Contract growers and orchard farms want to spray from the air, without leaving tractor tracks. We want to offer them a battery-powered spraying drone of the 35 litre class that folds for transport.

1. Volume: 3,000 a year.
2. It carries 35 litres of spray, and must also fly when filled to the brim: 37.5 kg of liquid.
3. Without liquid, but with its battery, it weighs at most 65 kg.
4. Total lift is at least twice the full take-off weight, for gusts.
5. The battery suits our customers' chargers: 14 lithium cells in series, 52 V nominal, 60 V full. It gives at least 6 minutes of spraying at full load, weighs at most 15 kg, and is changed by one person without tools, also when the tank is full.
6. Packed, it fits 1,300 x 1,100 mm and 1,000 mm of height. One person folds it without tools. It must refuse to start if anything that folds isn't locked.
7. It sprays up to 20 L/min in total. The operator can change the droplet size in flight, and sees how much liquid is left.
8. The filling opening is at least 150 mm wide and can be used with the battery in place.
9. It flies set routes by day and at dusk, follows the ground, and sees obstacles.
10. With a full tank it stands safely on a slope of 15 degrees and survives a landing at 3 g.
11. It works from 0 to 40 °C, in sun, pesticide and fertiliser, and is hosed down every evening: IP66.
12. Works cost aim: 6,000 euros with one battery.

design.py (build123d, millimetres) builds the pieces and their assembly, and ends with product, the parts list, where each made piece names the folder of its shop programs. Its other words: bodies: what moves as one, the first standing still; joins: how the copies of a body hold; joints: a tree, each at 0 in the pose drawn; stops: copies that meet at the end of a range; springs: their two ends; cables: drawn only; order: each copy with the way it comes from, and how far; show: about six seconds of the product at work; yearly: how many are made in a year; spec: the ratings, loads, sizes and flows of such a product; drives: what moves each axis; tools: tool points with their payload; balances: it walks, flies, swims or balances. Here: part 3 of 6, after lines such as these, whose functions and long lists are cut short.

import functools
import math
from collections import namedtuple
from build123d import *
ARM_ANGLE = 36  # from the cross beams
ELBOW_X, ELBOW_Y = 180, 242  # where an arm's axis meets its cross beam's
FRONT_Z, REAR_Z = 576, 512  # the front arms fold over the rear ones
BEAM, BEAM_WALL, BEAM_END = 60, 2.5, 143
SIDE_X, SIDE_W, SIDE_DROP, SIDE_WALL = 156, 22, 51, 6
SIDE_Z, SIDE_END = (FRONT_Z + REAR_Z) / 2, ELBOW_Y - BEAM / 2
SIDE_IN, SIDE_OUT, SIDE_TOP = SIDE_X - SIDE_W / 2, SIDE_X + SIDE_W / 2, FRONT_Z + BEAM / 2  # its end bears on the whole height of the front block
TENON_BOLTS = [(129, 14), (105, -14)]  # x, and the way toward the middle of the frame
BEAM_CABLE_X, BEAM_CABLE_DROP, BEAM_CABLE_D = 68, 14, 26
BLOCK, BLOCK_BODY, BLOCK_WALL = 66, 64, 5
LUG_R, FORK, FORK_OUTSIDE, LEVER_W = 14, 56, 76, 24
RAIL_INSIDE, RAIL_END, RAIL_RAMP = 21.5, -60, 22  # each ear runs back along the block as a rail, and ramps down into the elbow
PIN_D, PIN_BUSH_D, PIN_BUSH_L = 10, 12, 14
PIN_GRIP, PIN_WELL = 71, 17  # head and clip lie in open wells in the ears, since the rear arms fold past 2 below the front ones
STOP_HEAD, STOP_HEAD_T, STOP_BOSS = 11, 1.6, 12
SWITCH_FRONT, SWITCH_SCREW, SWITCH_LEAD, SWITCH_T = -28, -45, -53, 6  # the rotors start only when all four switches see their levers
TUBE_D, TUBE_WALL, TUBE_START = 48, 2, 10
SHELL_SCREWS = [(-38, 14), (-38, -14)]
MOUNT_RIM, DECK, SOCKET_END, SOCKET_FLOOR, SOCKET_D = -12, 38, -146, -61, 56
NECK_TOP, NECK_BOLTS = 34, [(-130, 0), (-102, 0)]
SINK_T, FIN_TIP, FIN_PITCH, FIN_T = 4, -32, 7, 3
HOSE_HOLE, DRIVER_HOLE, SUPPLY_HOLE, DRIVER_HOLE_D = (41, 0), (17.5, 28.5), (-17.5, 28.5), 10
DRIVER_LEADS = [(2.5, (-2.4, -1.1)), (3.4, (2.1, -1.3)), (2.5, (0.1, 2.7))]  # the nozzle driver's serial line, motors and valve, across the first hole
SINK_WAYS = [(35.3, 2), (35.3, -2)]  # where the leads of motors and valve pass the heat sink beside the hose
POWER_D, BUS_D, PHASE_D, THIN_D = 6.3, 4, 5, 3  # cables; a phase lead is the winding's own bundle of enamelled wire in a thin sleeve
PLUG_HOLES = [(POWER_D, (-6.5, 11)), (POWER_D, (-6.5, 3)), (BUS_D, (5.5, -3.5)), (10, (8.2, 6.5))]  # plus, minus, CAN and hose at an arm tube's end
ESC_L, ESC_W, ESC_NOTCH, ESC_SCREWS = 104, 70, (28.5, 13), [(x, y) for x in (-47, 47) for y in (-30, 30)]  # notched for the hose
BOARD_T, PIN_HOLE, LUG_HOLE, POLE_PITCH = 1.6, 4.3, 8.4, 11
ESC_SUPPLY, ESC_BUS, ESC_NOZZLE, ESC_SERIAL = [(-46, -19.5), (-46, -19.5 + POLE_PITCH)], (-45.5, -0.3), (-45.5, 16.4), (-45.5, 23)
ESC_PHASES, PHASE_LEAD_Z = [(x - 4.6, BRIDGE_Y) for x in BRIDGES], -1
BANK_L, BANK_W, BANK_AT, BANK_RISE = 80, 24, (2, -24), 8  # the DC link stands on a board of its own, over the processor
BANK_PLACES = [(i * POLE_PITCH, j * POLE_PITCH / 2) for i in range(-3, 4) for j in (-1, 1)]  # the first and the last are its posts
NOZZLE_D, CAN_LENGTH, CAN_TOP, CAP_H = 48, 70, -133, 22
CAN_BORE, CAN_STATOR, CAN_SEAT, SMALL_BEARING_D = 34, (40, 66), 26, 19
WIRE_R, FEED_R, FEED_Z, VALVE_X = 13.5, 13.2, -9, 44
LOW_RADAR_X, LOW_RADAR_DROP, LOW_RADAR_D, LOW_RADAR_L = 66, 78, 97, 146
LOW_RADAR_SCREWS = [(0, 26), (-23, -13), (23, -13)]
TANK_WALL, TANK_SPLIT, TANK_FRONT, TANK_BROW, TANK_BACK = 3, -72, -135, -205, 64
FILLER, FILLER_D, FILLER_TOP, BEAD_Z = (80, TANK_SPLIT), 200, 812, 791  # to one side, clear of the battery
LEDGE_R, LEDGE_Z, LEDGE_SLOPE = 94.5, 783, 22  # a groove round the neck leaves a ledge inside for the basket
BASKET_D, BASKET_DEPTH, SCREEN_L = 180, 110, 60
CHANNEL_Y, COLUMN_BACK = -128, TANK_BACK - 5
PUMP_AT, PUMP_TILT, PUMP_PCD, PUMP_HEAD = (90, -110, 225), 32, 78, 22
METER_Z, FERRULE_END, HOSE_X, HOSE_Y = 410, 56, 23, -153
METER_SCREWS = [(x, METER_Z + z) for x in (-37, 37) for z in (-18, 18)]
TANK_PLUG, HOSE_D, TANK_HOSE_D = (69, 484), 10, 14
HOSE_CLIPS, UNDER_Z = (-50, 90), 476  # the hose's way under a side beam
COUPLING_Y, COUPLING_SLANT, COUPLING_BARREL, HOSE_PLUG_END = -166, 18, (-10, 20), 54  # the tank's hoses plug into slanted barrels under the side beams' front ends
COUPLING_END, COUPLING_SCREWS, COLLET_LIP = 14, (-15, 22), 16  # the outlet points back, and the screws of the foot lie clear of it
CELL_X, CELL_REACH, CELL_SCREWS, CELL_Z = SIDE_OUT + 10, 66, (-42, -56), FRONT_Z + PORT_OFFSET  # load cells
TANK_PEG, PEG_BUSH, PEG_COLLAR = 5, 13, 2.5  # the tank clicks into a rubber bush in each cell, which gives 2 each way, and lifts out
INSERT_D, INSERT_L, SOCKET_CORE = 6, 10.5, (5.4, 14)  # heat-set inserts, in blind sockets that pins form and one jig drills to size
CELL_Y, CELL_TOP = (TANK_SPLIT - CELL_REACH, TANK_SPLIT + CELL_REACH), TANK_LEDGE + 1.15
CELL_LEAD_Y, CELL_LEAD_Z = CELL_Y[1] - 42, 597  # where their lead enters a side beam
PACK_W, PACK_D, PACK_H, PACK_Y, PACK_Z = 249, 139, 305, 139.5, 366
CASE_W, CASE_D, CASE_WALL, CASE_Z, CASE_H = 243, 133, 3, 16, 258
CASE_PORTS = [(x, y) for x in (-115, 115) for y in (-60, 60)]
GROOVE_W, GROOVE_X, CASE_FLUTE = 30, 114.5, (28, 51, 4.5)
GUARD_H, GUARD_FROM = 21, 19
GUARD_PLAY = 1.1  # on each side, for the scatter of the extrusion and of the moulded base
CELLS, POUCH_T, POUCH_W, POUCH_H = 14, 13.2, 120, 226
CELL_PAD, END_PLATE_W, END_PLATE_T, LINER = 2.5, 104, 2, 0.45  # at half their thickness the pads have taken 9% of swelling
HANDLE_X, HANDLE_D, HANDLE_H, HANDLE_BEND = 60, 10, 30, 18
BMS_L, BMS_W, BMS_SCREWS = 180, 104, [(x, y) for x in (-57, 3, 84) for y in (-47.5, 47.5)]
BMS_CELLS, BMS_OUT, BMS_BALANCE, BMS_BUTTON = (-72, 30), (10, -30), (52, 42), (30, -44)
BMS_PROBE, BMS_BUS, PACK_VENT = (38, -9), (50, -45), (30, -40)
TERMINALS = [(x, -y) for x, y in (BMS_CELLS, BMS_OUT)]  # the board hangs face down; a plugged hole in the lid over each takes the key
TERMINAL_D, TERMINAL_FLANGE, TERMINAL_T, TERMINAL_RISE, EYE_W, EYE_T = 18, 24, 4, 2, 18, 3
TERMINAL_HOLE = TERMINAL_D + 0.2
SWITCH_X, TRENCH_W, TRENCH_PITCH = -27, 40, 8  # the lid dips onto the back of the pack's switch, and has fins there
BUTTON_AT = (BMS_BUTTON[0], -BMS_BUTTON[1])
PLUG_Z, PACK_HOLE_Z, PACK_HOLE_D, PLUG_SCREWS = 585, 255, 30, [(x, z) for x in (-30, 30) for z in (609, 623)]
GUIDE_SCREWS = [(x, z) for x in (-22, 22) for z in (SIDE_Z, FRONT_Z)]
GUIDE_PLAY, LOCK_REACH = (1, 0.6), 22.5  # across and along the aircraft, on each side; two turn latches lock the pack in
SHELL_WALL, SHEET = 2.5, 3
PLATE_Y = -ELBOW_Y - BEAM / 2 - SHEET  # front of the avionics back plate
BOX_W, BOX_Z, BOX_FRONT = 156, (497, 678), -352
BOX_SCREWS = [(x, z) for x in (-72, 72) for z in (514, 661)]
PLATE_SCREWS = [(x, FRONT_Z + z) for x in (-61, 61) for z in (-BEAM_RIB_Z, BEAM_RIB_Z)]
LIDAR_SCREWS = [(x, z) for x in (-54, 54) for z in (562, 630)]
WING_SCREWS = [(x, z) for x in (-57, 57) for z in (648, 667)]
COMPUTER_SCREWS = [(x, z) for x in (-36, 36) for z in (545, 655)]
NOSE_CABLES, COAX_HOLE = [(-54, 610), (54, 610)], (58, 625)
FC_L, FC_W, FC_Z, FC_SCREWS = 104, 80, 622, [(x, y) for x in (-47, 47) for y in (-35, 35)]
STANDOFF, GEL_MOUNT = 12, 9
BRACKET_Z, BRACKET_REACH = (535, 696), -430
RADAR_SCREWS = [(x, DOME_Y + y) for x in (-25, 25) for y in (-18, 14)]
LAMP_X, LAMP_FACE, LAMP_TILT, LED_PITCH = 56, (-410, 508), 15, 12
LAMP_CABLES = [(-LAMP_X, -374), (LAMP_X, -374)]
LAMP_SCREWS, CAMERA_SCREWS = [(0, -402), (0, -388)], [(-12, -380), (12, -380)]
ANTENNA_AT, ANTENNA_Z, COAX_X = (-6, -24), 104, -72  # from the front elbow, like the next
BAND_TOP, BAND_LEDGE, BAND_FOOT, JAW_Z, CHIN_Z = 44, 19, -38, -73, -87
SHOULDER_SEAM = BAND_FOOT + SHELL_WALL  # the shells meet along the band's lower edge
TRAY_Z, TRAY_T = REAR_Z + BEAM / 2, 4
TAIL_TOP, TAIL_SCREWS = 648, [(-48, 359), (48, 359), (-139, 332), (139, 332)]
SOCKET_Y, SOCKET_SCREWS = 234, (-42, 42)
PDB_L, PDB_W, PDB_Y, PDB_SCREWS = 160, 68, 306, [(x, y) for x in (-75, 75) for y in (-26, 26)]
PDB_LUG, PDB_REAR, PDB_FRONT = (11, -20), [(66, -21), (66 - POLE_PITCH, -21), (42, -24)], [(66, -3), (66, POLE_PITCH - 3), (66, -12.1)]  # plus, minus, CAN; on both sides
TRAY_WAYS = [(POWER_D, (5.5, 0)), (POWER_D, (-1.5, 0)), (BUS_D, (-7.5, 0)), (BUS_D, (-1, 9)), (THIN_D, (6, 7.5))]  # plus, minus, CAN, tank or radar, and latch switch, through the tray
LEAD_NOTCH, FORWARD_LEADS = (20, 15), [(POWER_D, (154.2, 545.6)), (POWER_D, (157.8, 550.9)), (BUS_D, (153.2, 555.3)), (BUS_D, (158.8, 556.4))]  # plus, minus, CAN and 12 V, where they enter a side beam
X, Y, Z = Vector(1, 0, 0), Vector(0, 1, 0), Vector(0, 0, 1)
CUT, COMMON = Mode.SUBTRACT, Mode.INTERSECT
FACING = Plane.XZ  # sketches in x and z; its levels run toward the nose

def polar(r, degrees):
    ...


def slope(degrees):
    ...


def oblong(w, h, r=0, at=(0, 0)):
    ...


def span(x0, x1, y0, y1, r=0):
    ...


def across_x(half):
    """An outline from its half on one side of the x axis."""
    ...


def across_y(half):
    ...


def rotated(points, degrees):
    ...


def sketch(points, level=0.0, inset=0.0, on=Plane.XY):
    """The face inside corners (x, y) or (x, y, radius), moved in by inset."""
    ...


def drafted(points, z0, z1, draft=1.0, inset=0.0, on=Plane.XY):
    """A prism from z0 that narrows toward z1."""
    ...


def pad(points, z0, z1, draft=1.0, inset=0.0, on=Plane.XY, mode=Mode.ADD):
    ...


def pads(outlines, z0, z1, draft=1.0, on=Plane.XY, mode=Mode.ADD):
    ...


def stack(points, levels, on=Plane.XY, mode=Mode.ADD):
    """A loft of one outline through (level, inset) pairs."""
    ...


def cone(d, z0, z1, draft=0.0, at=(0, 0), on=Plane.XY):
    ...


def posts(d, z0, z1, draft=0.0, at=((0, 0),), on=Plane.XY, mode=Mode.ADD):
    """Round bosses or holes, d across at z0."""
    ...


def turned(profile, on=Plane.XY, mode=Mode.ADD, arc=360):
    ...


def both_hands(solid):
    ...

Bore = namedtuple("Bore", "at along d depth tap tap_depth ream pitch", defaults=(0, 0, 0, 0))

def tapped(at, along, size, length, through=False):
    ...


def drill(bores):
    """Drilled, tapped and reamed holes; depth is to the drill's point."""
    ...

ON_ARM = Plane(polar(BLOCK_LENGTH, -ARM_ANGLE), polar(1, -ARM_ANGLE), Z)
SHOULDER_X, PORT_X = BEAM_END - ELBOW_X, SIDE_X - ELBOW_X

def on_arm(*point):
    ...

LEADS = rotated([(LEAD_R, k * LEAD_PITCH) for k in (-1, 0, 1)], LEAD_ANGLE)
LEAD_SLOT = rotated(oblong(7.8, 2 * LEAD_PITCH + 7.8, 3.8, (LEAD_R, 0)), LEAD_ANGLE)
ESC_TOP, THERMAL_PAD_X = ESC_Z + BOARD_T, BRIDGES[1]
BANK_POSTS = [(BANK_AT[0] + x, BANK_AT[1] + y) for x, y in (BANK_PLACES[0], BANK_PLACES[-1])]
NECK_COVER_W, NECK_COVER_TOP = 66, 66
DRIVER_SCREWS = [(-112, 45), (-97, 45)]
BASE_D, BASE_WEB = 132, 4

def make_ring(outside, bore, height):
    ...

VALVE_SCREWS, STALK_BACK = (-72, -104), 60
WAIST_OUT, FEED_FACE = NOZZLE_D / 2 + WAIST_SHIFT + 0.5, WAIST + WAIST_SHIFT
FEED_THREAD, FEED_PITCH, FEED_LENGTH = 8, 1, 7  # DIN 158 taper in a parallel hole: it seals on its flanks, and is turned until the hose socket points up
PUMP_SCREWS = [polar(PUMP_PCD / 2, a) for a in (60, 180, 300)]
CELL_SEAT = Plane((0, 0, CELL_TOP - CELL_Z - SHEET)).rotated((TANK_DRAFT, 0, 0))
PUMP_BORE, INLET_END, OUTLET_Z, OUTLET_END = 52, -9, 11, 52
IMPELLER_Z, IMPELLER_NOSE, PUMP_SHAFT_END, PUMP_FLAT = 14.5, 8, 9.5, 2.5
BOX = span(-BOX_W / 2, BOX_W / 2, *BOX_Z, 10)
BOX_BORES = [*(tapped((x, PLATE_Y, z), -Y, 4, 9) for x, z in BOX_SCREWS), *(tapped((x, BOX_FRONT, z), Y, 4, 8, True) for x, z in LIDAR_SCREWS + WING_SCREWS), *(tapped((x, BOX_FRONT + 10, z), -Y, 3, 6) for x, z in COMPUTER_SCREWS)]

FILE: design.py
def make_avionics_box(drilled=True):
    with BuildPart() as box:
        stack(BOX, [(-PLATE_Y, 0), (-BOX_FRONT - 3, 1.3), (-BOX_FRONT, 4)], FACING)
        stack(BOX, [(-PLATE_Y, 2.2), (-BOX_FRONT - 4, 3.5), (-BOX_FRONT - 2.2, 5.2)], FACING, CUT)
        posts(9.4, -BOX_FRONT - 2, -PLATE_Y, 0.7, BOX_SCREWS, FACING)
        pads([span(x, x * 1.06, z - 3.7, z + 3.7) for x, z in BOX_SCREWS], -BOX_FRONT - 2.1, -PLATE_Y, 0.7, FACING)
        posts(9, -BOX_FRONT - 1, -BOX_FRONT - 8, 3, LIDAR_SCREWS + WING_SCREWS, FACING)
        posts(8, -BOX_FRONT - 1, -BOX_FRONT - 10, 3, COMPUTER_SCREWS, FACING)
        posts(14, -BOX_FRONT, -BOX_FRONT - 3, 3, NOSE_CABLES, FACING, CUT)
        if drilled:
            drill(BOX_BORES)
    return box.part


FC_SPOTS = [(x, FC_Z + y) for x, y in FC_SCREWS]
BACK_PLATE_HOLES = [*((4.5, spot) for spot in BOX_SCREWS), *((5.5, spot) for spot in PLATE_SCREWS), (20, (0, FRONT_Z - BEAM_CABLE_DROP)), *((10, (s * COAX_HOLE[0], COAX_HOLE[1])) for s in (1, -1))]
BACK_PLATE = span(-BOX_W / 2 - 2, BOX_W / 2 + 2, *BOX_Z, 10)
BACK_PLATE_BORES = [tapped((*spot, SHEET), -Z, 3, SHEET, True) for spot in FC_SPOTS]


def make_back_plate():
    with BuildPart() as plate:
        pad(BACK_PLATE, 0, SHEET, 0)
        add([cone(d, 0, SHEET, at=spot) for d, spot in BACK_PLATE_HOLES], mode=CUT)
        drill(BACK_PLATE_BORES)
    return plate.part


BRACKET_W, BRACKET_TOP_W, BRACKET_BEND = 136, 76, 4
BRACKET_TURN = BRACKET_BEND + SHEET  # a bend's outer radius
BRACKET_WEB_HOLES = [*((4.5, spot) for spot in LIDAR_SCREWS + WING_SCREWS), *((14, spot) for spot in NOSE_CABLES)]
BRACKET_TOP_HOLES = [(4.5, spot) for spot in RADAR_SCREWS]
BRACKET_FOOT_HOLES = [*((3.4, (s * LAMP_X + x, y)) for s in (1, -1) for x, y in LAMP_SCREWS), *((3.4, spot) for spot in CAMERA_SCREWS), *((10, spot) for spot in LAMP_CABLES)]
BRACKET_WAIST = [(BRACKET_W / 2, 674), (48, 674), (BRACKET_TOP_W / 2, 684)]  # where the web narrows to the top flange
WING_GAP = 0.1  # the screws close it
WING_X, WING_BACK, WING_TOP = BRACKET_TOP_W / 2 + BRACKET_BEND, BOX_FRONT - SHEET - WING_GAP - BRACKET_TURN, BRACKET_Z[1] - BRACKET_TURN
WING_FOOT_X, WING_FOOT_Z = 64, (641, 680)
WING = [(BRACKET_REACH, WING_TOP), (BRACKET_REACH, WING_TOP - 12), (WING_BACK - 14, WING_FOOT_Z[0]), (WING_BACK, WING_FOOT_Z[0])]  # its free edge, in y and z


def make_nose_bracket():
    """Two wings fold down from the top flange, and their feet are screwed to the box through the web. They lift the radar's first mode to about 105 Hz, over the rotors' 42 and the blades' 84"""
    low, high = BRACKET_Z
    r, turn, back = BRACKET_BEND, BRACKET_TURN, BOX_FRONT - SHEET
    with BuildPart() as bracket:
        pad([(BRACKET_REACH, low), (BOX_FRONT, low, turn), (BOX_FRONT, high, turn), (BRACKET_REACH, high), (BRACKET_REACH, high - SHEET), (back, high - SHEET, r),
             (back, low + SHEET, r), (BRACKET_REACH, low + SHEET)], -BRACKET_W / 2, BRACKET_W / 2, 0, on=Plane.YZ)
        pad(across_y([(BRACKET_W / 2, low - 1), *BRACKET_WAIST, (BRACKET_TOP_W / 2, high + 1)]), 300, 460, 0, on=FACING, mode=COMMON)
        for s in (1, -1):
            inside, outside = s * WING_X, s * (WING_X + SHEET)
            pad([(0, high), (outside, high, turn), (outside, WING_TOP - 1), (inside, WING_TOP - 1), (inside, high - SHEET, r), (0, high - SHEET)], -WING_BACK, -BRACKET_REACH, 0, on=FACING)
            pad([*WING, (WING_BACK, WING_TOP)], inside, outside, 0, on=Plane.YZ)
            pad([(inside, WING_BACK - 1), (inside, back - WING_GAP, turn), (s * WING_FOOT_X, back - WING_GAP), (s * WING_FOOT_X, back - WING_GAP - SHEET), (outside, back - WING_GAP - SHEET, r), (outside, WING_BACK - 1)], *WING_FOOT_Z, 0)
        add([cone(d, -BOX_FRONT, turn - BOX_FRONT, at=spot, on=FACING) for d, spot in BRACKET_WEB_HOLES], mode=CUT)
        add([cone(d, high - SHEET, high, at=spot) for d, spot in BRACKET_TOP_HOLES], mode=CUT)
        add([cone(d, low, low + SHEET, at=spot) for d, spot in BRACKET_FOOT_HOLES], mode=CUT)
    return bracket.part


# ---------------------------------------------------------------- shoulders, in the frame of the front right hinge block
SHOULDER = [(-90, -118, 5), (-48, -118, 10), (-4, -90, 5)]
SHOULDER_BACK = 34.5  # clear of the tank, which is weighed
BAND = [(-48, -120, 2), (-14, -113.5, 4), on_arm(-15, -54)[:2], on_arm(-27, 52.5)[:2], on_arm(-70, 38.5)[:2], on_arm(-100, 38.5)[:2], (-66, -40), (-66, -106)]
BAND_MOUTH = span(-34, -8, -47, RAIL_INSIDE + 1)
RAIL_MOUTH = span(-34.2, -10, RAIL_INSIDE - 0.8, 56)
RAIL_SLOT = [(-72, RAIL_INSIDE - 0.9, 2), (-10, RAIL_INSIDE - 0.9), (-10, 53.6), (RAIL_END, 36.4), (-72, 34.6, 2)]  # the lower rail lies flush in the shell's floor, since the folded rear arm passes under it
SHELL_SPOTS = [on_arm(*spot)[:2] for spot in SHELL_SCREWS]
ANTENNA_SCREWS = [(ANTENNA_AT[0], ANTENNA_AT[1] + y) for y in (-11, 11)]


def upper_notches():
    """For the hinge block, the cross beam, the side beam and the antenna leads; each widens toward the rim."""
    notches = [(span(-100, -80, -31, 31), BEAM / 2 + 0.5), (span(-30, 8, 13, 31), BEAM / 2 + 0.5), (span(PORT_X - 12, PORT_X + 12, 28, 42), SIDE_TOP - FRONT_Z + 0.5), (span(-96, -81, -6, 6), 55), (span(-100, 8, -31.5, 50), 0)]
    mouths = [drafted(outline, top, SHOULDER_SEAM, -2.5, on=ON_ARM) for outline, top in ((BAND_MOUTH, BLOCK / 2 + 0.4), (RAIL_MOUTH, FORK_OUTSIDE / 2 + 0.4))]
    return [mouths[0] + mouths[1], *(drafted(outline, top, SHOULDER_SEAM, -2.5) for outline, top in notches)]


def lower_notches():
    """For the hinge block and its rail, and for the rod antenna's lead."""
    return [drafted(RAIL_SLOT, SHOULDER_SEAM, -45, 2.5, -0.2, ON_ARM), drafted(span(-60, 10, -32, 40), SHOULDER_SEAM, -45, 2.5), drafted(span(COAX_X - 4.5, COAX_X + 4.5, -50, -30), SHOULDER_SEAM, JAW_Z + 6, 3)]


def make_upper_shoulder(hand=1):
    """A tower under the antenna's post, and a stepped band that wraps round its front and out over the hinge block."""
    w, seat = SHELL_WALL, BLOCK / 2
    outline = SHOULDER + [(-4, SHOULDER_BACK, 4), (-90, SHOULDER_BACK, 4)]
    with BuildPart() as shell:
        for wall, mode in ((0, Mode.ADD), (w, CUT)):
            stack(outline, [(SHOULDER_SEAM, wall), (BAND_LEDGE - 1, 0.7 + wall), (74 - wall * 0.3, 4 + wall), (84 - wall, 10 + wall * 0.6)], mode=mode)
            stack(span(-52, -14, -94, -54, 3), [(60, 3 + wall), (87 - wall * 0.3, 3.6 + wall), (92 - wall, 6 + wall * 0.6)], mode=mode)
            stack(BAND, [(SHOULDER_SEAM, wall - 0.3), (BAND_LEDGE - 1 - wall * 0.4, 0.3 + wall), (BAND_LEDGE + 1 - wall * 0.4, 2.3 + wall), (BAND_TOP - 2 - wall * 0.4, 2.9 + wall), (BAND_TOP - wall, 4.6 + wall * 0.6)], mode=mode)
            posts(46 - 2 * wall, 20, ANTENNA_Z - wall, 1, [ANTENNA_AT], mode=mode)
            if not wall:
                pads([rotated(span(18, 29, -1.1, 1.1), a) for a in (-70, -35, 0)], BAND_TOP - 2, ANTENNA_Z - 8, 0.5, Plane(ANTENNA_AT))
        posts(13, BAND_TOP - 1, seat, 2, SHELL_SPOTS)
        posts(8.6, BAND_TOP + 1, seat + w, 2, SHELL_SPOTS, mode=CUT)
        posts(4.5, seat, seat + w, at=SHELL_SPOTS, mode=CUT)
        add(upper_notches(), mode=CUT)
        posts(3.4, ANTENNA_Z - w, ANTENNA_Z, at=ANTENNA_SCREWS, mode=CUT)
        posts(8, ANTENNA_Z - w, ANTENNA_Z, at=[ANTENNA_AT], mode=CUT)
        if hand < 0:
            mirror(about=Plane.YZ, mode=Mode.REPLACE)
    return shell.part


def make_lower_shoulder(hand=1):
    """The band's floor, and under it the jaw, which tapers to a stepped chin."""
    w, seat = SHELL_WALL, -BLOCK / 2
    outline = SHOULDER + [(-4, -36, 4), (-90, -36, 4)]
    with BuildPart() as shell:
        pad(BAND, SHOULDER_SEAM, BAND_FOOT, 3, -0.3)
        for wall, mode in ((0, Mode.ADD), (w, CUT)):
            stack(outline, [(SHOULDER_SEAM, wall), (BAND_FOOT - 2, 0.1 + wall), (JAW_Z + 4 + wall * 0.4, 3 + wall), (JAW_Z + wall, 5 + wall * 0.6)], mode=mode)
            stack(outline, [(JAW_Z + 8, 9.5 + wall), (CHIN_Z + 3 + wall * 0.4, 10 + wall), (CHIN_Z + wall, 12.5 + wall * 0.6)], mode=mode)
        posts(12, SHOULDER_SEAM - 1, seat, 2, SHELL_SPOTS)
        posts(8.4, BAND_FOOT - 0.5, seat - w, 2, SHELL_SPOTS, mode=CUT)
        posts(4.5, seat, seat - w, at=SHELL_SPOTS, mode=CUT)
        add(lower_notches(), mode=CUT)
        if hand < 0:
            mirror(about=Plane.YZ, mode=Mode.REPLACE)
    return shell.part


def make_right_upper_shoulder():
    return make_upper_shoulder(1)


def make_right_lower_shoulder():
    return make_lower_shoulder(1)


def make_left_upper_shoulder():
    return make_upper_shoulder(-1)


def make_left_lower_shoulder():
    return make_lower_shoulder(-1)


# ---------------------------------------------------------------- tail
TRAY_TOP = TRAY_Z + TRAY_T
TAIL_X, TAIL_END, LEAD_SLOT_END = 185, TAIL_SCREWS[0][1] + 7.5, 262
TRAY = across_y([(SIDE_X - LEAD_NOTCH[0] / 2, SIDE_END + 1, 1), (SIDE_X - LEAD_NOTCH[0] / 2, LEAD_SLOT_END, 3), (SIDE_X + LEAD_NOTCH[0] / 2, LEAD_SLOT_END, 3), (SIDE_X + LEAD_NOTCH[0] / 2, SIDE_END + 1, 1),
                 (TAIL_X + 1, SIDE_END + 1, 3), (TAIL_X + 1, 263, 1), (174, 279.5, 1), (TAIL_X + 1, 288.5, 1), (160, 324, 8), (104, 368, 10)])  # the hinge blocks close its slots and notches from below
PDB_SPOTS = [(x, PDB_Y + y) for x, y in PDB_SCREWS]
TRAY_HOLES = [*((6.6, (s * x, ELBOW_Y - y)) for s in (1, -1) for x, y in TENON_BOLTS), *((BEAM_CABLE_D, (s * BEAM_CABLE_X, ELBOW_Y)) for s in (1, -1)), *((4.2, spot) for spot in PDB_SPOTS)]
TRAY_BORES = [tapped((*spot, TRAY_T), -Z, 4, TRAY_T, True) for spot in [*TAIL_SCREWS, *((x, SOCKET_Y) for x in SOCKET_SCREWS)]]


def make_tail_tray():
    with BuildPart() as tray:
        pad(TRAY, 0, TRAY_T, 0)
        add([cone(d, 0, TRAY_T, at=spot) for d, spot in TRAY_HOLES], mode=CUT)
        drill(TRAY_BORES)
    return tray.part


TONGUE_W, TONGUE_H, NOTCH_DRAFT = 42, 22, 3
COVER_BORES = [Bore((s * SIDE_X, SIDE_END + 2.5, CELL_LEAD_Z), Y, THIN_D + 0.2, 6) for s in (1, -1)]


TAIL_NICHE, NICHE_TOP = span(173, 230, 260, 340, 2), 589  # a notch over each hinge block, with a wall behind it
APRON_GAP, APRON_T, APRON_REACH, APRON_HEM, APRON_DECK = 7.5, 3, 13, 515, 551  # an apron hangs in front of each block's knee, from a deck over its rail
KNEE = ELBOW_X + BEAM / 2 * slope(ARM_ANGLE / 2), SIDE_END


def beyond_knee(along, out):
    x, y = rotated([(along, -out)], ARM_ANGLE)[0]
    return KNEE[0] + x, KNEE[1] + y


def round_knee(out, more=0):
    """A line that keeps this far in front of the hinge block."""
    return [(SIDE_OUT + 5 - more, SIDE_END - out), (KNEE[0] + out * slope(ARM_ANGLE / 2), SIDE_END - out, out + 6), beyond_knee(APRON_REACH + more, out)]


def apron_deck(out, top, more=0):
    return drafted([*round_knee(out, more), beyond_knee(APRON_REACH + more, -28), (SIDE_OUT + 5 - more, 236)], TRAY_TOP, top, NOTCH_DRAFT)


def tail_notches():
    """For the leads, and for the socket's tongue."""
    return [*(drafted(oblong(LEAD_NOTCH[0], 17, 0, (s * SIDE_X, SIDE_END + 2)), TRAY_TOP, TRAY_TOP + LEAD_NOTCH[1], NOTCH_DRAFT) for s in (1, -1)),
            drafted(span(-TONGUE_W / 2, TONGUE_W / 2, 255, 272), TRAY_TOP, TRAY_TOP + TONGUE_H, NOTCH_DRAFT, -0.8)]


def tail_body(wall):
    plan = lambda x, y: across_y([(x, SIDE_END + 2 + y * 0.06, 6), (x, 290 - y * 0.3, 16), (96 - y * 0.4, 352 - y, 16)])
    levels = (TAIL_X, 0, TRAY_TOP), (182, 12, 596), (150, 36, TAIL_TOP - wall)
    return Solid.make_loft([sketch(plan(x, y), z, wall).outer_wire() for x, y, z in levels], ruled=True)


def tail_niches():
    return both_hands(drafted(TAIL_NICHE, TRAY_TOP, NICHE_TOP, 0.6))


def make_tail_cover(drilled=True):
    w, foot = SHELL_WALL, TRAY_TOP
    bay = span(-51, 51, 200, 262, 6)  # for the battery's plug
    with BuildPart() as cover:
        pad(round_knee(APRON_GAP + APRON_T) + round_knee(APRON_GAP)[::-1], foot, APRON_HEM, 0.7)
        under_deck = apron_deck(APRON_GAP, APRON_DECK, 3) - drafted(span(0, TAIL_X, SIDE_END + 2, 300, 6), foot, APRON_DECK, -0.7)
        add(apron_deck(APRON_GAP + APRON_T, APRON_DECK + w) - under_deck)
        mirror(about=Plane.YZ)
        add(tail_body(0))
        add([drafted(bay, foot, TAIL_TOP, -1), *tail_niches()], mode=CUT)
        posts(15, foot, foot + 3, 3, TAIL_SCREWS[2:])
        pads([span(x - 7, x + 7, y - 16, y) for x, y in TAIL_SCREWS[2:]], foot, foot + 3, 3)
        pad(span(-TAIL_SCREWS[1][0] - 7.5, TAIL_SCREWS[1][0] + 7.5, 335, TAIL_END, 7.4), foot, foot + 3, 3)
        behind_notch = drafted(TAIL_NICHE, foot, TAIL_TOP, -0.6, -2) - drafted(TAIL_NICHE, foot, TAIL_TOP, 0.6)
        add((tail_body(w) - drafted(bay, foot, TAIL_TOP, -1, -w) - both_hands(behind_notch)).solids(), mode=CUT)
        posts(4.5, foot, foot + 3, at=TAIL_SCREWS, mode=CUT)
        add(tail_notches(), mode=CUT)
        if drilled:
            drill(COVER_BORES)
    return cover.part


# ---------------------------------------------------------------- battery, about the middle of its underside
def pack_outline(w, d, r):
    side = [(w / 2, -d / 2, r), (w / 2, -GROOVE_W / 2, 1), (GROOVE_X, -GROOVE_W / 2, 1), (GROOVE_X, GROOVE_W / 2, 1), (w / 2, GROOVE_W / 2, 1), (w / 2, d / 2, r)]
    return side + rotated(side, 180)


CASE_TOP, CASE_RIB = CASE_Z + CASE_H, 5.5
CASE_BORES = [
    *(Bore((*spot, z), way, 4.2, 20, 5, 15) for spot in CASE_PORTS for z, way in ((CASE_Z, Z), (CASE_TOP, -Z))),
    *(tapped((x, CASE_D / 2, z - PACK_Z), -Y, 4, CASE_RIB, True) for x, z in PLUG_SCREWS),
    Bore((0, CASE_D / 2, PACK_HOLE_Z), -Y, PACK_HOLE_D, 14),
]


def case_section():
    """Each side has a broad cooling flute before and behind its groove."""
    x, (near, far, deep) = CASE_W / 2, CASE_FLUTE
    flute = [(x, -far, 1), (x - deep, 1.5 - far, 1), (x - deep, -near - 1.5, 1), (x, -near, 1)]
    first, *groove, last = pack_outline(CASE_W, CASE_D, 6.5)[:6]
    side = [first, *flute, *groove, *((x, -y, r) for x, y, r in flute[::-1]), last]
    with BuildSketch() as section:
        add(sketch(side + rotated(side, 180)))
        add(sketch(side + rotated(side, 180), inset=CASE_WALL), mode=CUT)
        add([sketch(span(x - 5, x + 5, CASE_D / 2 - CASE_RIB, CASE_D / 2 - 1, 1)) for x, _ in PLUG_SCREWS[::2]])  # for the plug's screws
        with Locations(*CASE_PORTS):
            Circle(5.3)
            Circle(2.1, mode=CUT)
    return section.face()


def make_battery_case():
    with BuildPart() as case:
        extrude(case_section().moved(Pos(0, 0, CASE_Z)), CASE_H)
        drill(CASE_BORES)
    return case.part


def make_battery_base():
    """A ribbed tray, open underneath, with a guard up each corner."""
    outline, x, y = pack_outline(PACK_W, PACK_D, 9), CASE_W / 2 + GUARD_PLAY, CASE_D / 2 + GUARD_PLAY
    guard = [(PACK_W / 2, GUARD_FROM), (PACK_W / 2, PACK_D / 2, 9), (84, PACK_D / 2), (84, y), (x, y, 7), (x, GUARD_FROM)]
    with BuildPart() as base:
        pad(outline, CASE_Z, 0)
        pad(outline, 0, CASE_Z - 3, 1, 3.1, mode=CUT)
        pads([span(x - 1, x + 1, -67.5, 67.5) for x in range(-90, 91, 36)], CASE_Z - 2, 2, 1)
        posts(14, CASE_Z - 2, CASE_Z - 5, 1, CASE_PORTS)
        for a in (1, -1):
            for b in (1, -1):
                pad([(a * p[0], b * p[1], *p[2:]) for p in guard], CASE_Z, CASE_Z + GUARD_H, 0.5)
        posts(6.2, CASE_Z, CASE_Z - 5, 0.5, CASE_PORTS, mode=CUT)
    return base.part


LEDGE_T, BMS_Z = 4, PACK_H - 24
HANDLE_SPOTS = [(-HANDLE_X, 0), (HANDLE_X, 0)]


TRENCH_Z, LID_WALL, LID_EAR = BMS_Z + BOARD_T + 1, 3, SIDE_IN - 4
LID_BORES = [tapped((*spot, BMS_Z + BOARD_T), Z, 3, 6) for spot in BMS_SCREWS]


def make_battery_lid(drilled=True):
    """The heat sink of the pack's switch"""
    dome, w = oblong(PACK_W - 32, PACK_D - 8, 12), LID_WALL
    trench = oblong(TRENCH_W, PACK_D + 20, 0, (SWITCH_X, 0))
    with BuildPart() as lid:
        pad(across_y([(PACK_W / 2, -PACK_D / 2, 9), (PACK_W / 2, -42, 2), (LID_EAR, -34, 3), (LID_EAR, 34, 3), (PACK_W / 2, 42, 2), (PACK_W / 2, PACK_D / 2, 9)]), CASE_TOP, CASE_TOP + LEDGE_T, 2)
        stack(dome, [(CASE_TOP + 1, 0), (PACK_H - 5, 0.8), (PACK_H, 4)])
        pad(trench, PACK_H, TRENCH_Z + w, 2, mode=CUT)
        pads([oblong(2.4, PACK_D - 14, 1, (SWITCH_X + (k - 1.5) * TRENCH_PITCH, 0)) for k in range(4)], TRENCH_Z + w, PACK_H - 1, 1.5)
        with BuildPart(mode=CUT):
            stack(dome, [(CASE_TOP, w), (PACK_H - 6.3, w + 0.9), (PACK_H - w, w + 3)])
            pad(trench, PACK_H, TRENCH_Z, 2, -w, mode=CUT)
        posts(8, PACK_H - 2, BMS_Z + BOARD_T, 2, BMS_SCREWS)
        posts(5.8, CASE_TOP, CASE_TOP + LEDGE_T, 2, CASE_PORTS, mode=CUT)
        posts(HANDLE_D + 1.2, PACK_H, PACK_H - w, 2, HANDLE_SPOTS, mode=CUT)
        posts(12.5, PACK_H, PACK_H - w, 2, [BUTTON_AT, PACK_VENT], mode=CUT)
        posts(20.5, PACK_H, PACK_H - w, 2, TERMINALS, mode=CUT)
        if drilled:
            drill(LID_BORES)
    return lid.part


END_PLATE = oblong(END_PLATE_W, POUCH_H, 4, (0, POUCH_H / 2))


def make_end_plate():
    """Spreads the case's hold over the end cell"""
    with BuildPart() as plate:
        pad(END_PLATE, 0, END_PLATE_T, 0)
    return plate.part


HANDLE_SUNK = 11
HANDLE_PATH = [(-HANDLE_X, -HANDLE_SUNK), (-HANDLE_X, HANDLE_H + 8), (HANDLE_X, HANDLE_H + 8), (HANDLE_X, -HANDLE_SUNK)]


def make_battery_handle():
    with BuildPart() as handle:
        with BuildLine() as path:
            FilletPolyline(*HANDLE_PATH, radius=HANDLE_BEND)
        with BuildSketch(Plane(HANDLE_PATH[0], z_dir=Y)):
            Circle(HANDLE_D / 2)
        sweep(path=path.wire())
    return handle.part


def make_battery_guide():
    """x along the side beam, y up, z in from the beam. The rail runs in the battery's groove and carries its lid; two barbs click over the lid when it is home."""
    top, rail, half = PACK_Z + CASE_TOP, SIDE_IN - GROOVE_X - GUIDE_PLAY[0], GROOVE_W / 2 - GUIDE_PLAY[1]
    with BuildPart() as guide:
        pad(across_y([(20, 520, 6), (33, 540, 10), (33, top + 13, 1), (22, top + 13, 1), (22, 612, 1.5), (18, 612, 1.5), (18, top)]), 0, 3)
        pad(span(-half, half, 524, top, 3), 1, rail, 0.5)
        pad([(top - 3, rail), (top, rail - 2), (top, rail)], -half, half, 0, on=Plane.YZ, mode=CUT)  # lead-in
        for low, high in ((527, 562), (564.5, 599.5), (602, top - 3)):
            pad(span(3 - half, half - 3, low, high, 1.5), 0, rail - 3, 0.5, mode=CUT)
        for s in (1, -1):
            pad([(top + LEDGE_T - 1.3, 2), (top + LEDGE_T + 1.3, 5.6), (top + LEDGE_T + 2.3, 5.6), (top + 12.5, 2)], s * 22.5, s * 32.5, 0, on=Plane.YZ)
        posts(5.5, 0, 3, at=GUIDE_SCREWS, mode=CUT)
    return guide.part


# ---------------------------------------------------------------- boards
def make_board(outline, screws=(), pins=(), lugs=(), lug_hole=LUG_HOLE):
    with BuildPart() as board:
        pad(outline, 0, BOARD_T, 0)
        add([cone(d, 0, BOARD_T, at=spot) for d, spots in ((3.2, screws), (PIN_HOLE, pins), (lug_hole, lugs)) for spot in spots], mode=CUT)
    return board.part


def both_sides(spots):
    return [(s * x, y) for s in (1, -1) for x, y in spots]


ESC_OUTLINE = across_x([(*ESC_NOTCH, 3), (ESC_L / 2, ESC_NOTCH[1], 3), (ESC_L / 2, ESC_W / 2, 3), (-ESC_L / 2, ESC_W / 2, 3)])
BANK_OUTLINE, FC_OUTLINE, PDB_OUTLINE, BMS_OUTLINE = (oblong(*size, 3) for size in ((BANK_L, BANK_W), (FC_L, FC_W), (PDB_L, PDB_W), (BMS_L, BMS_W)))


def make_motor_board():
    return make_board(ESC_OUTLINE, ESC_SCREWS, ESC_SUPPLY + ESC_PHASES + BANK_POSTS)


def make_capacitor_board():
    return make_board(BANK_OUTLINE, pins=[BANK_PLACES[0], BANK_PLACES[-1]])


def make_flight_board():
    return make_board(FC_OUTLINE, FC_SCREWS)


def make_power_board():
    return make_board(PDB_OUTLINE, PDB_SCREWS, both_sides(PDB_REAR[:2] + PDB_FRONT[:2]), both_sides([PDB_LUG]))


def make_battery_board():
    return make_board(BMS_OUTLINE, BMS_SCREWS, lugs=[BMS_CELLS, BMS_OUT], lug_hole=TERMINAL_HOLE)


# ---------------------------------------------------------------- bought parts
SOCKET_HEADS = {3: (5.5, 2.5), 4: (7, 3), 5: (8.5, 4), 6: (10, 5), 8: (13, 6)}
BUTTON_HEADS = {3: (5.7, 1.65, 2), 4: (7.6, 2.2, 2.5), 5: (9.5, 2.75, 3), 6: (10.5, 3.3, 4), 8: (14, 4.4, 5)}
NUTS = {4: (7, 5), 5: (8, 6.2), 6: (10, 7.2)}


def hexagon(flats):
    return [polar(flats / 3 ** 0.5, a) for a in range(0, 360, 60)]


def make_screw(d, length):
    head, key = SOCKET_HEADS[d]
    with BuildPart() as screw:
        turned([(0, -length), (0.4 * d, -length), (d / 2, 0.1 * d - length), (d / 2, 0), (head / 2, 0), (head / 2, 0.9 * d), (head / 2 - 0.1 * d, d), (0, d)])
        pad(hexagon(key), d, 0.45 * d, 0, mode=CUT)
    return screw.part


def make_button_screw(d, length):
    head, high, key = BUTTON_HEADS[d]
    with BuildPart() as screw:
        turned([(0, -length), (0.4 * d, -length), (d / 2, 0.1 * d - length), (d / 2, 0), (head / 2, 0), (head / 2, 0.15 * high), (0.41 * head, 0.6 * high), (0.24 * head, high), (0, high)])
        pad(hexagon(key), high, 0.3 * high, 0, mode=CUT)
    return screw.part


def make_tapping_screw(d, length):
    with BuildPart() as screw:
        turned([(0, -length), (0.3, -length), (d / 2, 0.8 * d - length), (d / 2, 0), (0.95 * d, 0), (0.95 * d, 0.48 * d), (0.62 * d, 0.83 * d), (0, 0.83 * d)])
        pads([oblong(d, 0.7), oblong(0.7, d)], 0.83 * d, 0.38 * d, 0, mode=CUT)
    return screw.part


def make_set_screw(d, length):
    with BuildPart() as screw:
        turned([(0, -length), (0.4 * d, -length), (d / 2, 0.1 * d - length), (d / 2, 0), (0, 0)])
        pad(hexagon(d / 2), 0, -0.6 * d, 0, mode=CUT)
    return screw.part


def make_nut(d, flats, high):
    with BuildPart() as nut:
        pad(hexagon(flats), 0, high, 0)
        posts(d, 0, high, mode=CUT)
    return nut.part


def make_lock_nut(d):
    flats, high = NUTS[d]
    with BuildPart() as nut:
        pad(hexagon(flats), 0, 0.72 * high, 0)
        posts(0.93 * flats, 0, high)
        posts(d, 0, high, mode=CUT)
    return nut.part


def make_pin(d, length):
    with BuildPart() as pin:
        turned([(0, 0), (0.4 * d, 0), (d / 2, 0.1 * d), (d / 2, length - 0.1 * d), (0.4 * d, length), (0, length)])
    return pin.part


def make_hinge_pin():
    """It slides into the reamed ears, and comes out when an arm is changed."""
    r, groove = PIN_D / 2 - 0.01, -PIN_GRIP - 0.3
    with BuildPart() as pin:
        turned([(0, 2), (7, 2), (7.5, 1.5), (7.5, 0), (r, 0), (r, groove), (4, groove), (4, groove - 1.05), (r, groove - 1.05), (r, groove - 2.4), (r - 0.5, groove - 2.9), (0, groove - 2.9)])
    return pin.part

def make_e_clip(groove, outside, thick):
    with BuildPart() as clip:
        posts(outside, 0, thick)
        posts(groove, 0, thick, mode=CUT)
        pad(span(-0.42 * groove, 0.42 * groove, 0, -outside), 0, thick, 0, mode=CUT)
    return clip.part


def make_rest_pad():
    """Set from behind, by the socket in its tip."""
    with BuildPart() as rest:
        posts(STOP_HEAD, 0, STOP_HEAD_T)
        posts(6, 0, -14)
        pad(hexagon(3), -14, -10.5, 0, mode=CUT)
    return rest.part


def make_latch_switch():
    """Its coil is under the end that overhangs the slot, and looks into the block."""
    with BuildPart() as switch:
        pad(span(SWITCH_LEAD - 4, SWITCH_FRONT, -4, 4, 1), BLOCK / 2, BLOCK / 2 + SWITCH_T, 0, on=FACING)
        posts(3.2, BLOCK / 2, BLOCK / 2 + SWITCH_T, at=[(SWITCH_SCREW, 0)], on=FACING, mode=CUT)
    return switch.part


def make_race(bore, outside, width, outer):
    split_d = bore + 0.32 * (outside - bore)
    return make_ring(outside, split_d + 0.5, width) if outer else make_ring(split_d, bore, width)


def make_flanged(outside, bore, length, flange, thick):
    """A bush or grommet: the flange stands on z = 0, the body points down."""
    with BuildPart() as bush:
        turned([(bore / 2, -length), (outside / 2, -length), (outside / 2, 0), (flange / 2, 0), (flange / 2, thick), (bore / 2, thick)])
    return bush.part


def make_lead_grommet():
    with BuildPart() as grommet:
        pad(LEAD_SLOT, DECK - 4, DECK + BASE_WEB, 0, -0.1)
        posts(PHASE_D, DECK - 4, DECK + BASE_WEB, at=LEADS, mode=CUT)
    return grommet.part


def make_tube_plug(ways):
    """Shuts the arm's tube, and grips what comes down it, so that no pull reaches the board."""
    bore, mouth, web, back = TUBE_D - 2 * TUBE_WALL, SOCKET_FLOOR - 14, SOCKET_FLOOR - 7, SOCKET_FLOOR - 2
    with BuildPart() as plug:
        posts(bore + 1, mouth, web - 1, on=Plane.YZ)  # the skirt seals as a lip
        posts(bore - 1, web - 1, back, on=Plane.YZ)
        posts(bore - 3.6, mouth, web, on=Plane.YZ, mode=CUT)
        add([cone(d, web, back, at=spot, on=Plane.YZ) for d, spot in PLUG_HOLES[:ways]], mode=CUT)
    return plug.part


def make_lead_seal(leads):
    """Shuts a hole in a motor mount's back wall, with or without the nozzle driver's leads."""
    with BuildPart() as seal:
        posts(DRIVER_HOLE_D + 1, 0.6, 4.6, on=Plane.YZ)
        for d, spot in leads:
            posts(d, 0.6, 4.6, at=[spot], on=Plane.YZ, mode=CUT)
    return seal.part


def make_hose_seal():
    """Shuts the heat sink round the hose and the nozzle's two leads; each way is drawn as stretched over what it grips."""
    ways = [(HOSE_D, (VALVE_X, 0)), *((d, spot) for (d, _), spot in zip(DRIVER_LEADS[1:], SINK_WAYS))]
    with BuildPart() as seal:
        turned([(0, -SINK_T), (10.4, -SINK_T), (10.4, 0), (12, 0), (12, 1.5), (0, 1.5)])
        add([cone(d, -SINK_T, 1.5, at=(x - HOSE_HOLE[0], y)) for d, (x, y) in ways], mode=CUT)
    return seal.part


PIN_END, ARM_PLUG_H, SUPPLY_PLUG_NOSE = -BOARD_T - 0.2, 22, 5.5


def make_phase_plug():
    """Both halves, mated; like the next two, it stands on its board, and the lead's half pulls off upward."""
    height = PHASE_LEAD_Z - ESC_TOP
    with BuildPart() as plug:
        posts(PIN_HOLE - 0.15, PIN_END, 0)
        posts(8, 0, height + 4)
        posts(7, 0, 8, at=[(0, height)], on=Plane.YZ)
    return plug.part


def make_supply_plug():
    (x, first), (_, second) = ESC_SUPPLY
    with BuildPart() as plug:
        posts(PIN_HOLE - 0.15, ESC_TOP + PIN_END, ESC_TOP, at=ESC_SUPPLY)
        pad(span(x - 5, x + 5, first - 5, second + SUPPLY_PLUG_NOSE, 2), ESC_TOP, PLUG_HOLES[0][1][1] + 4.5, 0)
    return plug.part


def make_arm_plug():
    with BuildPart() as plug:
        posts(PIN_HOLE - 0.15, PIN_END, 0, at=[(s * POLE_PITCH / 2, 0) for s in (1, -1)])
        pad(across_x([(10.5, 5, 4), (-10.5, 5, 1)]), 0, ARM_PLUG_H, 0)
    return plug.part


def make_bus_post():
    with BuildPart() as post:
        posts(PIN_HOLE - 0.15, PIN_END, BANK_RISE - PIN_END)
        posts(7, 0, BANK_RISE)
    return post.part


STUD_LENGTH, STUD_COLLAR, TAB_W, TAB_T = 16, 3, 18, 4


def make_stud():
    """It stands on its board; the nut clamps the tab on its collar."""
    with BuildPart() as stud:
        posts(LUG_HOLE - 0.2, PIN_END, 0)
        posts(16, 0, STUD_COLLAR)
        posts(8, STUD_COLLAR, STUD_COLLAR + STUD_LENGTH)
    return stud.part


def make_bar_eye():
    """Its stiff bar holds it under the terminal while the lid goes on."""
    with BuildPart() as eye:
        pad(oblong(EYE_W, EYE_W, 2), 0, EYE_T, 0)
        posts(13, EYE_T, EYE_T + 6.5)
        posts(LUG_HOLE, 0, EYE_T, mode=CUT)
        posts(8, EYE_T, EYE_T + 6.5, mode=CUT)
    return eye.part


def make_terminal_bush():
    """Two cheeks take the tightening torque off the eye's bar."""
    with BuildPart() as bush:
        add(make_flanged(TERMINAL_D, LUG_HOLE, BOARD_T + TERMINAL_RISE, TERMINAL_FLANGE, TERMINAL_T + EYE_T))
        pad(oblong(2 * TERMINAL_FLANGE, EYE_W + 0.6), TERMINAL_T, TERMINAL_T + EYE_T, 0, mode=CUT)
    return bush.part


GEL_BORES = [tapped((0, 0, GEL_MOUNT), -Z, 3, 5)]


def make_gel_mount():
    with BuildPart() as mount:
        posts(8, 0, GEL_MOUNT)
        posts(3, 0, -SHEET)
        drill(GEL_BORES)
    return mount.part


def make_tray_seal():
    """Shuts the way from the tail into the rear beam, and grips each lead. A way that isn't used stays closed by a skin."""
    with BuildPart() as seal:
        turned([(0, -6.5), (BEAM_CABLE_D / 2 + 0.35, -6.5), (BEAM_CABLE_D / 2 + 0.35, 0), (14.2, 0), (14.2, 1.5), (0, 1.5)])
        add([cone(d, -6.5, 1.5, at=(x, s * y)) for d, (x, y) in TRAY_WAYS for s in ((1, -1) if y else (1,))], mode=CUT)
    return seal.part


def make_lead_bung(side):
    """Shuts the tail's notch round the leads that go forward."""
    with BuildPart() as bung:
        half, taper = LEAD_NOTCH[0] / 2, LEAD_NOTCH[1] * slope(NOTCH_DRAFT)
        pad([(side * SIDE_X + x, z) for x, z in across_y([(half, TRAY_Z), (half, TRAY_TOP), (half - taper, TRAY_TOP + LEAD_NOTCH[1])])], -SIDE_END - 2, -SIDE_END - 8, 0, on=FACING)
        add([cone(d, -SIDE_END - 2, -SIDE_END - 8, at=(side * x, z), on=FACING) for d, (x, z) in FORWARD_LEADS], mode=CUT)
    return bung.part


INSERT_BORES = [Bore((0, 0, 0), -Z, 3.3, 9.8, 4, 8.4)]


def make_insert():
    with BuildPart() as insert:
        turned([(0, 0), (INSERT_D / 2, 0), (INSERT_D / 2, INSERT_L - 1.5), (INSERT_D / 2 - 0.4, INSERT_L), (0, INSERT_L)], Plane.YX)
        drill(INSERT_BORES)
    return insert.part


def make_o_ring(bore, cord):
    with BuildPart() as ring:
        Torus((bore + cord) / 2, cord / 2)
    return ring.part


def make_block(length, width, height, r=0):
    with BuildPart() as block:
        pad(oblong(length, width, r), 0, height, 0)
    return block.part


def make_nozzle_stator():
    with BuildPart() as stator:
        posts(CAN_BORE - 0.04, *CAN_STATOR)
        posts(30, CAN_STATOR[0] - 4, CAN_STATOR[1] + 4)
        posts(20, CAN_STATOR[0] - 4, CAN_STATOR[1] + 4, mode=CUT)
        pad(span(-18, 2 - WIRE_R, -2, 2), 0, CAN_LENGTH, 0, mode=CUT)  # way for the lower motor's leads
    return stator.part


def make_nozzle_rotor(bore, sleeve, foot, top):
    """A magnet on a sleeve that stands on the can's bearing."""
    with BuildPart() as rotor:
        posts(sleeve, foot, top)
        posts(19, *CAN_STATOR)
        posts(bore + 0.03, foot, top, mode=CUT)
    return rotor.part


VALVE_BACK = STALK_BACK - 2.55
VALVE_BORES = [tapped((VALVE_BACK + (z - CAN_TOP - 3) * slope(0.5), 0, z), -X, 3, 7) for z in VALVE_SCREWS]


def make_valve():
    with BuildPart() as valve:
        pad(span(34, VALVE_BACK, -11.5, 11.5, 2), CAN_TOP + 3, -66, -0.5)
        posts(12, CAN_TOP + 3, CAN_TOP - 20, at=[(VALVE_X, 0)])
        posts(10, -66, -54, at=[(VALVE_X, 0)])
        drill(VALVE_BORES)
    return valve.part


def make_union_nut():
    with BuildPart() as nut:
        pad(hexagon(19), 0, -16, 0)
        posts(16, -16, -26)
        posts(12, 0, -14, mode=CUT)
        posts(8.2, -14, -26, mode=CUT)
    return nut.part


ELBOW_RISE, ELBOW_SOCKET, ELBOW_STUD = 30, (7.5, 17), NOZZLE_D / 2 - FEED_FACE + FEED_LENGTH


def make_feed_elbow():
    with BuildPart() as elbow:
        posts(FEED_THREAD, -ELBOW_STUD, 1, on=Plane.YZ)
        pad(hexagon(10), 0.3, 4, 0, on=Plane.YZ)
        posts(9, 0, 20, on=Plane((3.5, 0, -0.5), z_dir=(polar(1, ELBOW_RISE)[0], 0, polar(1, ELBOW_RISE)[1])))
        posts(11, 2, ELBOW_SOCKET[1], at=[(ELBOW_SOCKET[0], 0)])
        posts(5, -ELBOW_STUD, ELBOW_SOCKET[0], on=Plane.YZ, mode=CUT)
        posts(5, 0.5, ELBOW_SOCKET[1], at=[(ELBOW_SOCKET[0], 0)], mode=CUT)
    return elbow.part


DRIVER_SEAT = NECK_COVER_W / 2 + 5


def make_nozzle_driver(hand):
    with BuildPart() as driver:
        stack([(-119, NECK_COVER_W / 2, 2), (-74, NECK_COVER_W / 2, 2), (-50, 64, 2), (-50, 70, 2), (-119, 70, 4)], [(NECK_TOP + 0.5, 0), (58, 0), (62, 2.5)])
        posts(6, -70, -DRIVER_SEAT, at=DRIVER_SCREWS, on=FACING, mode=CUT)
        posts(2.4, -DRIVER_SEAT, 0, at=DRIVER_SCREWS, on=FACING, mode=CUT)
        if hand < 0:
            mirror(about=Plane.XZ, mode=Mode.REPLACE)
    return driver.part


PUMP_END, PUMP_FLANGE = 100, 6


def make_pump_motor():
    h, spigot = PUMP_HEAD, PUMP_BORE / 2 - 0.05
    with BuildPart() as motor:
        turned([(3.2, h - 6), (spigot, h - 6), (spigot, h - 4.4), (spigot - 1.45, h - 4.4), (spigot - 1.45, h - 1.6), (spigot, h - 1.6), (spigot, h), (31, h), (31, h + PUMP_FLANGE), (28, h + 8), (28, PUMP_END - 9),
                (33.5, PUMP_END - 8), (33.5, PUMP_END - 2), (31.5, PUMP_END), (0, PUMP_END), (0, 80), (3.2, 80)])
        pads([rotated(span(27, 31.5, -1.6, 1.6), a) for a in range(15, 360, 30)], h + 8, PUMP_END - 9, 0)
        pads([rotated(across_x([(29, 8), (PUMP_PCD / 2 + 5, 5, 4.5)]), a) for a in (60, 180, 300)], h, h + PUMP_FLANGE, 0)
        pads([rotated([(32, -4), (38, 0, 1), (32, 4)], a) for a in range(45, 360, 90)], PUMP_END - 8, PUMP_END - 2, 0)
        pad(span(26, 40, -9, 9, 2), 40, 66, 0)
        posts(4.5, h, h + PUMP_FLANGE, at=PUMP_SCREWS, mode=CUT)
    return motor.part


PUMP_SHAFT_BORES = [tapped((0, 0, PUMP_SHAFT_END), Z, 3, 8)]


def make_pump_shaft():
    with BuildPart() as shaft:
        posts(6, PUMP_SHAFT_END, 78)
        pad(span(PUMP_FLAT, 4, -3, 3), PUMP_SHAFT_END, IMPELLER_Z, 0, mode=CUT)
        drill(PUMP_SHAFT_BORES)
    return shaft.part


def make_filler_basket():
    """Three ribs under its rim lie on the neck's ledge, and air leaves between them."""
    r, rim = BASKET_D / 2, FILLER_D / 2 - TANK_WALL - 2
    seat = lambda radius: LEDGE_Z + TANK_WALL / polar(1, LEDGE_SLOPE)[0] + (radius - LEDGE_R) * slope(LEDGE_SLOPE)
    top = seat(rim) + 4
    low = top - BASKET_DEPTH
    with BuildPart() as basket:
        turned([(0, low), (r - 8, low), (r, seat(r) + 1), (rim, seat(rim) + 1), (rim, top), (r - 1.5, top), (r - 9.4, low + 1.5), (0, low + 1.5)])
        for a in (0, 120, 240):
            pad([(r + 2, seat(r + 2)), (rim - 0.2, seat(rim - 0.2)), (rim - 0.2, top - 1), (r + 2, top - 1)], -1.5, 1.5, 0, on=Plane(Rot(0, 0, a) * FACING.location))
        pads([rotated(across_x([(16, 4), (r + 2, 40)]), a) for a in range(0, 360, 60)], low + 8, top - 14, 0, mode=CUT)
    return basket.part


def make_inlet_screen():
    """A thimble in the pump's inlet, which comes out with the pump; suction holds its collar on the spigot."""
    with BuildPart() as screen:
        turned([(6.25, 6), (7.85, 6), (7.85, 0), (9, 0), (9, -2), (7.5, -2), (7.5, -SCREEN_L), (0, -SCREEN_L), (0, 1.5 - SCREEN_L), (6.25, 1.5 - SCREEN_L)])
        pads([oblong(20, 8.6), oblong(8.6, 20)], -5, 4 - SCREEN_L, 0, mode=CUT)
    return screen.part


def make_hose_coupling():
    with BuildPart() as coupling:
        turned([(7, 0), (9.5, 0), (9.5, 6), (11, 7), (11, 18), (9, 19), (9, 26), (4.5, 26), (4.5, 12), (6.96, 12), (6.96, 1)])
    return coupling.part


def coupling_axis(side):
    """From the middle of its foot; z points in and up, toward the tank."""
    c, s = polar(1, COUPLING_SLANT)
    return Plane((0, 0, UNDER_Z + 3 - SIDE_Z + SIDE_DROP), Y, (-side * c, 0, s))


def make_quick_coupling(side):
    barrel, (back, mouth), outlet = coupling_axis(side), COUPLING_BARREL, [(0, UNDER_Z - SIDE_Z + SIDE_DROP)]
    with BuildPart() as coupling:
        pad(span(-7, 7, COUPLING_SCREWS[0] - 6, COUPLING_SCREWS[1] + 6, 4), 0, -3, 0)
        pad(oblong(13, 13, 3), 0, -12, 0)
        turned([(0, back), (8.5, back, 2), (8.5, mouth - 8), (9.3, mouth - 7), (9.3, mouth), (0, mouth)], barrel)
        posts(13, 0, -COUPLING_END, at=outlet, on=FACING)
        turned([(0, -5), (4, -5), (4, 6), (5.55, 6), (5.55, COLLET_LIP), (5.15, COLLET_LIP), (5.15, COLLET_LIP + 1), (5.55, COLLET_LIP + 2.5), (5.55, mouth), (0, mouth)], barrel, mode=CUT)
        turned([(6.6, 8), (7.3, 8), (7.3, mouth), (6.6, mouth)], barrel, mode=CUT)  # room for the collet's four fingers to open
        pads([rotated(span(-7, 7, -0.5, 0.5), a) for a in (45, 135)], mouth, 8, 0, barrel, CUT)
        posts(8, 0, -COUPLING_END, at=outlet, on=FACING, mode=CUT)
        posts(4.5, 0, -3, at=[(0, y) for y in COUPLING_SCREWS], mode=CUT)
    return coupling.part


def make_hose_plug():
    """On the end of a tank hose. Its O-ring seals in the barrel, and the collet's fingers snap into its groove."""
    mouth = COUPLING_BARREL[1]
    with BuildPart() as plug:
        turned([(4, 6), (5, 6), (5.5, 7), (5.5, COLLET_LIP - 0.1), (5.1, COLLET_LIP - 0.1), (5.1, COLLET_LIP + 1.2), (5.5, COLLET_LIP + 2.7), (5.5, mouth), (7.5, mouth), (7.5, mouth + 5), (6, mouth + 7), (6, HOSE_PLUG_END - 12), (7.8, HOSE_PLUG_END - 11), (7.8, HOSE_PLUG_END), (4, HOSE_PLUG_END)])
    return plug.part


def make_hose_clip():
    axis = UNDER_Z - SIDE_Z + SIDE_DROP
    with BuildPart() as clip:
        pad(span(-7.5, 7.5, 0, axis - 5, 2), -6, 6, 0, on=FACING)
        posts(HOSE_D + 0.2, -6, 6, at=[(0, axis)], on=FACING, mode=CUT)
        posts(8.4, -3, -30, mode=CUT)
        posts(4.5, 0, -3, mode=CUT)
    return clip.part


def make_flow_meter():
    with BuildPart() as meter:
        pad(oblong(58, 50, 5, (0, METER_Z)), -CHANNEL_Y, 171, 0, on=FACING)
        pad(oblong(86, 48, 5, (0, METER_Z)), -CHANNEL_Y, 4 - CHANNEL_Y, 0, on=FACING)
        posts(20, METER_Z - 36, METER_Z + 36, at=[(s * HOSE_X, HOSE_Y) for s in (1, -1)])
        posts(17.5, METER_Z - FERRULE_END, METER_Z + FERRULE_END, at=[(s * HOSE_X, HOSE_Y) for s in (1, -1)])
        posts(4.5, -CHANNEL_Y, 4 - CHANNEL_Y, at=METER_SCREWS, on=FACING, mode=CUT)
    return meter.part


def make_tank_plug():
    with BuildPart() as plug:
        pad(rotated(oblong(18, 20, 2), 15), 0, 14, 0)
        posts(8, 4, 14, mode=CUT)
        posts(4.5, 0, 4, mode=CUT)
    return plug.part


CELL_END = 10  # from the foot's screws up to the free end's underside


def make_load_cell():
    """The free end is over the origin, the fixed foot toward -y."""
    half = CELL_X - SIDE_OUT
    with BuildPart() as cell:
        pad([(-63, -6), (-13, -6), (-half, CELL_END), (half, CELL_END), (half, 17), (-63, 17)], 1 - half, half - 1, 0, on=Plane.YZ)
        pad(span(-63, -35, -6, 17), -half, half, 0, on=Plane.YZ)
        pad(oblong(18, 15, 5, (-24, 5.5)), -half, half, 0, on=Plane.YZ, mode=CUT)
        posts(5.5, -half, half, at=[(y, 0) for y in CELL_SCREWS], on=Plane.YZ, mode=CUT)
        posts(PEG_BUSH + 4.6, 17, CELL_TOP - CELL_Z)
        split(bisect_by=CELL_SEAT, keep=Keep.BOTTOM)
        posts(PEG_BUSH, CELL_END, CELL_TOP - CELL_Z, mode=CUT)
    return cell.part


PEG_GRIP = CELL_TOP - SHEET - CELL_Z - CELL_END + 1.5


def make_tank_peg():
    """Screws the saddle to its insert; the bead at its end clicks through the bush."""
    r = TANK_PEG / 2
    with BuildPart() as peg:
        posts(4, 0, 10)
        pad(hexagon(7), 0, -PEG_COLLAR, 0)
        turned([(0, -1), (r, -1), (r, -PEG_GRIP - 0.2), (r + 0.7, -PEG_GRIP - 0.9), (r - 1, -PEG_GRIP - 3), (0, -PEG_GRIP - 3)])
    return peg.part


LOW_RADAR_BORES = [tapped((*spot, 0), -Z, 4, 9) for spot in LOW_RADAR_SCREWS]


def make_low_radar():
    r, end = LOW_RADAR_D / 2, -LOW_RADAR_L
    with BuildPart() as radar:
        turned([(0, 0), (r - 3, 0), (r - 3, -8), (r - 2, -8), (r - 2, end + 14), (r, end + 14), (r, end, 6), (0, end)])
        pads([rotated(span(r - 1.5, r + 1, -1.5, 1.5), a) for a in range(0, 360, 15)], end + 7, end + 14.5, 0, mode=CUT)
        posts(2 * r - 10, -30, end + 4, mode=CUT)
        posts(12.4, -30, -18, mode=CUT)
        posts(5, 0, -18, mode=CUT)  # breather
        drill(LOW_RADAR_BORES)
    return radar.part


def make_scanner(height, width=70):
    """A radar's antenna panel on its spindle."""
    with BuildPart() as scanner:
        posts(12, -11.8, 3)
        posts(width, 3, 6)
        pad(oblong(width - 4, 14, 3), 6, height, 0)
    return scanner.part


RADAR_TOP, RADAR_FOOT = 782, 76
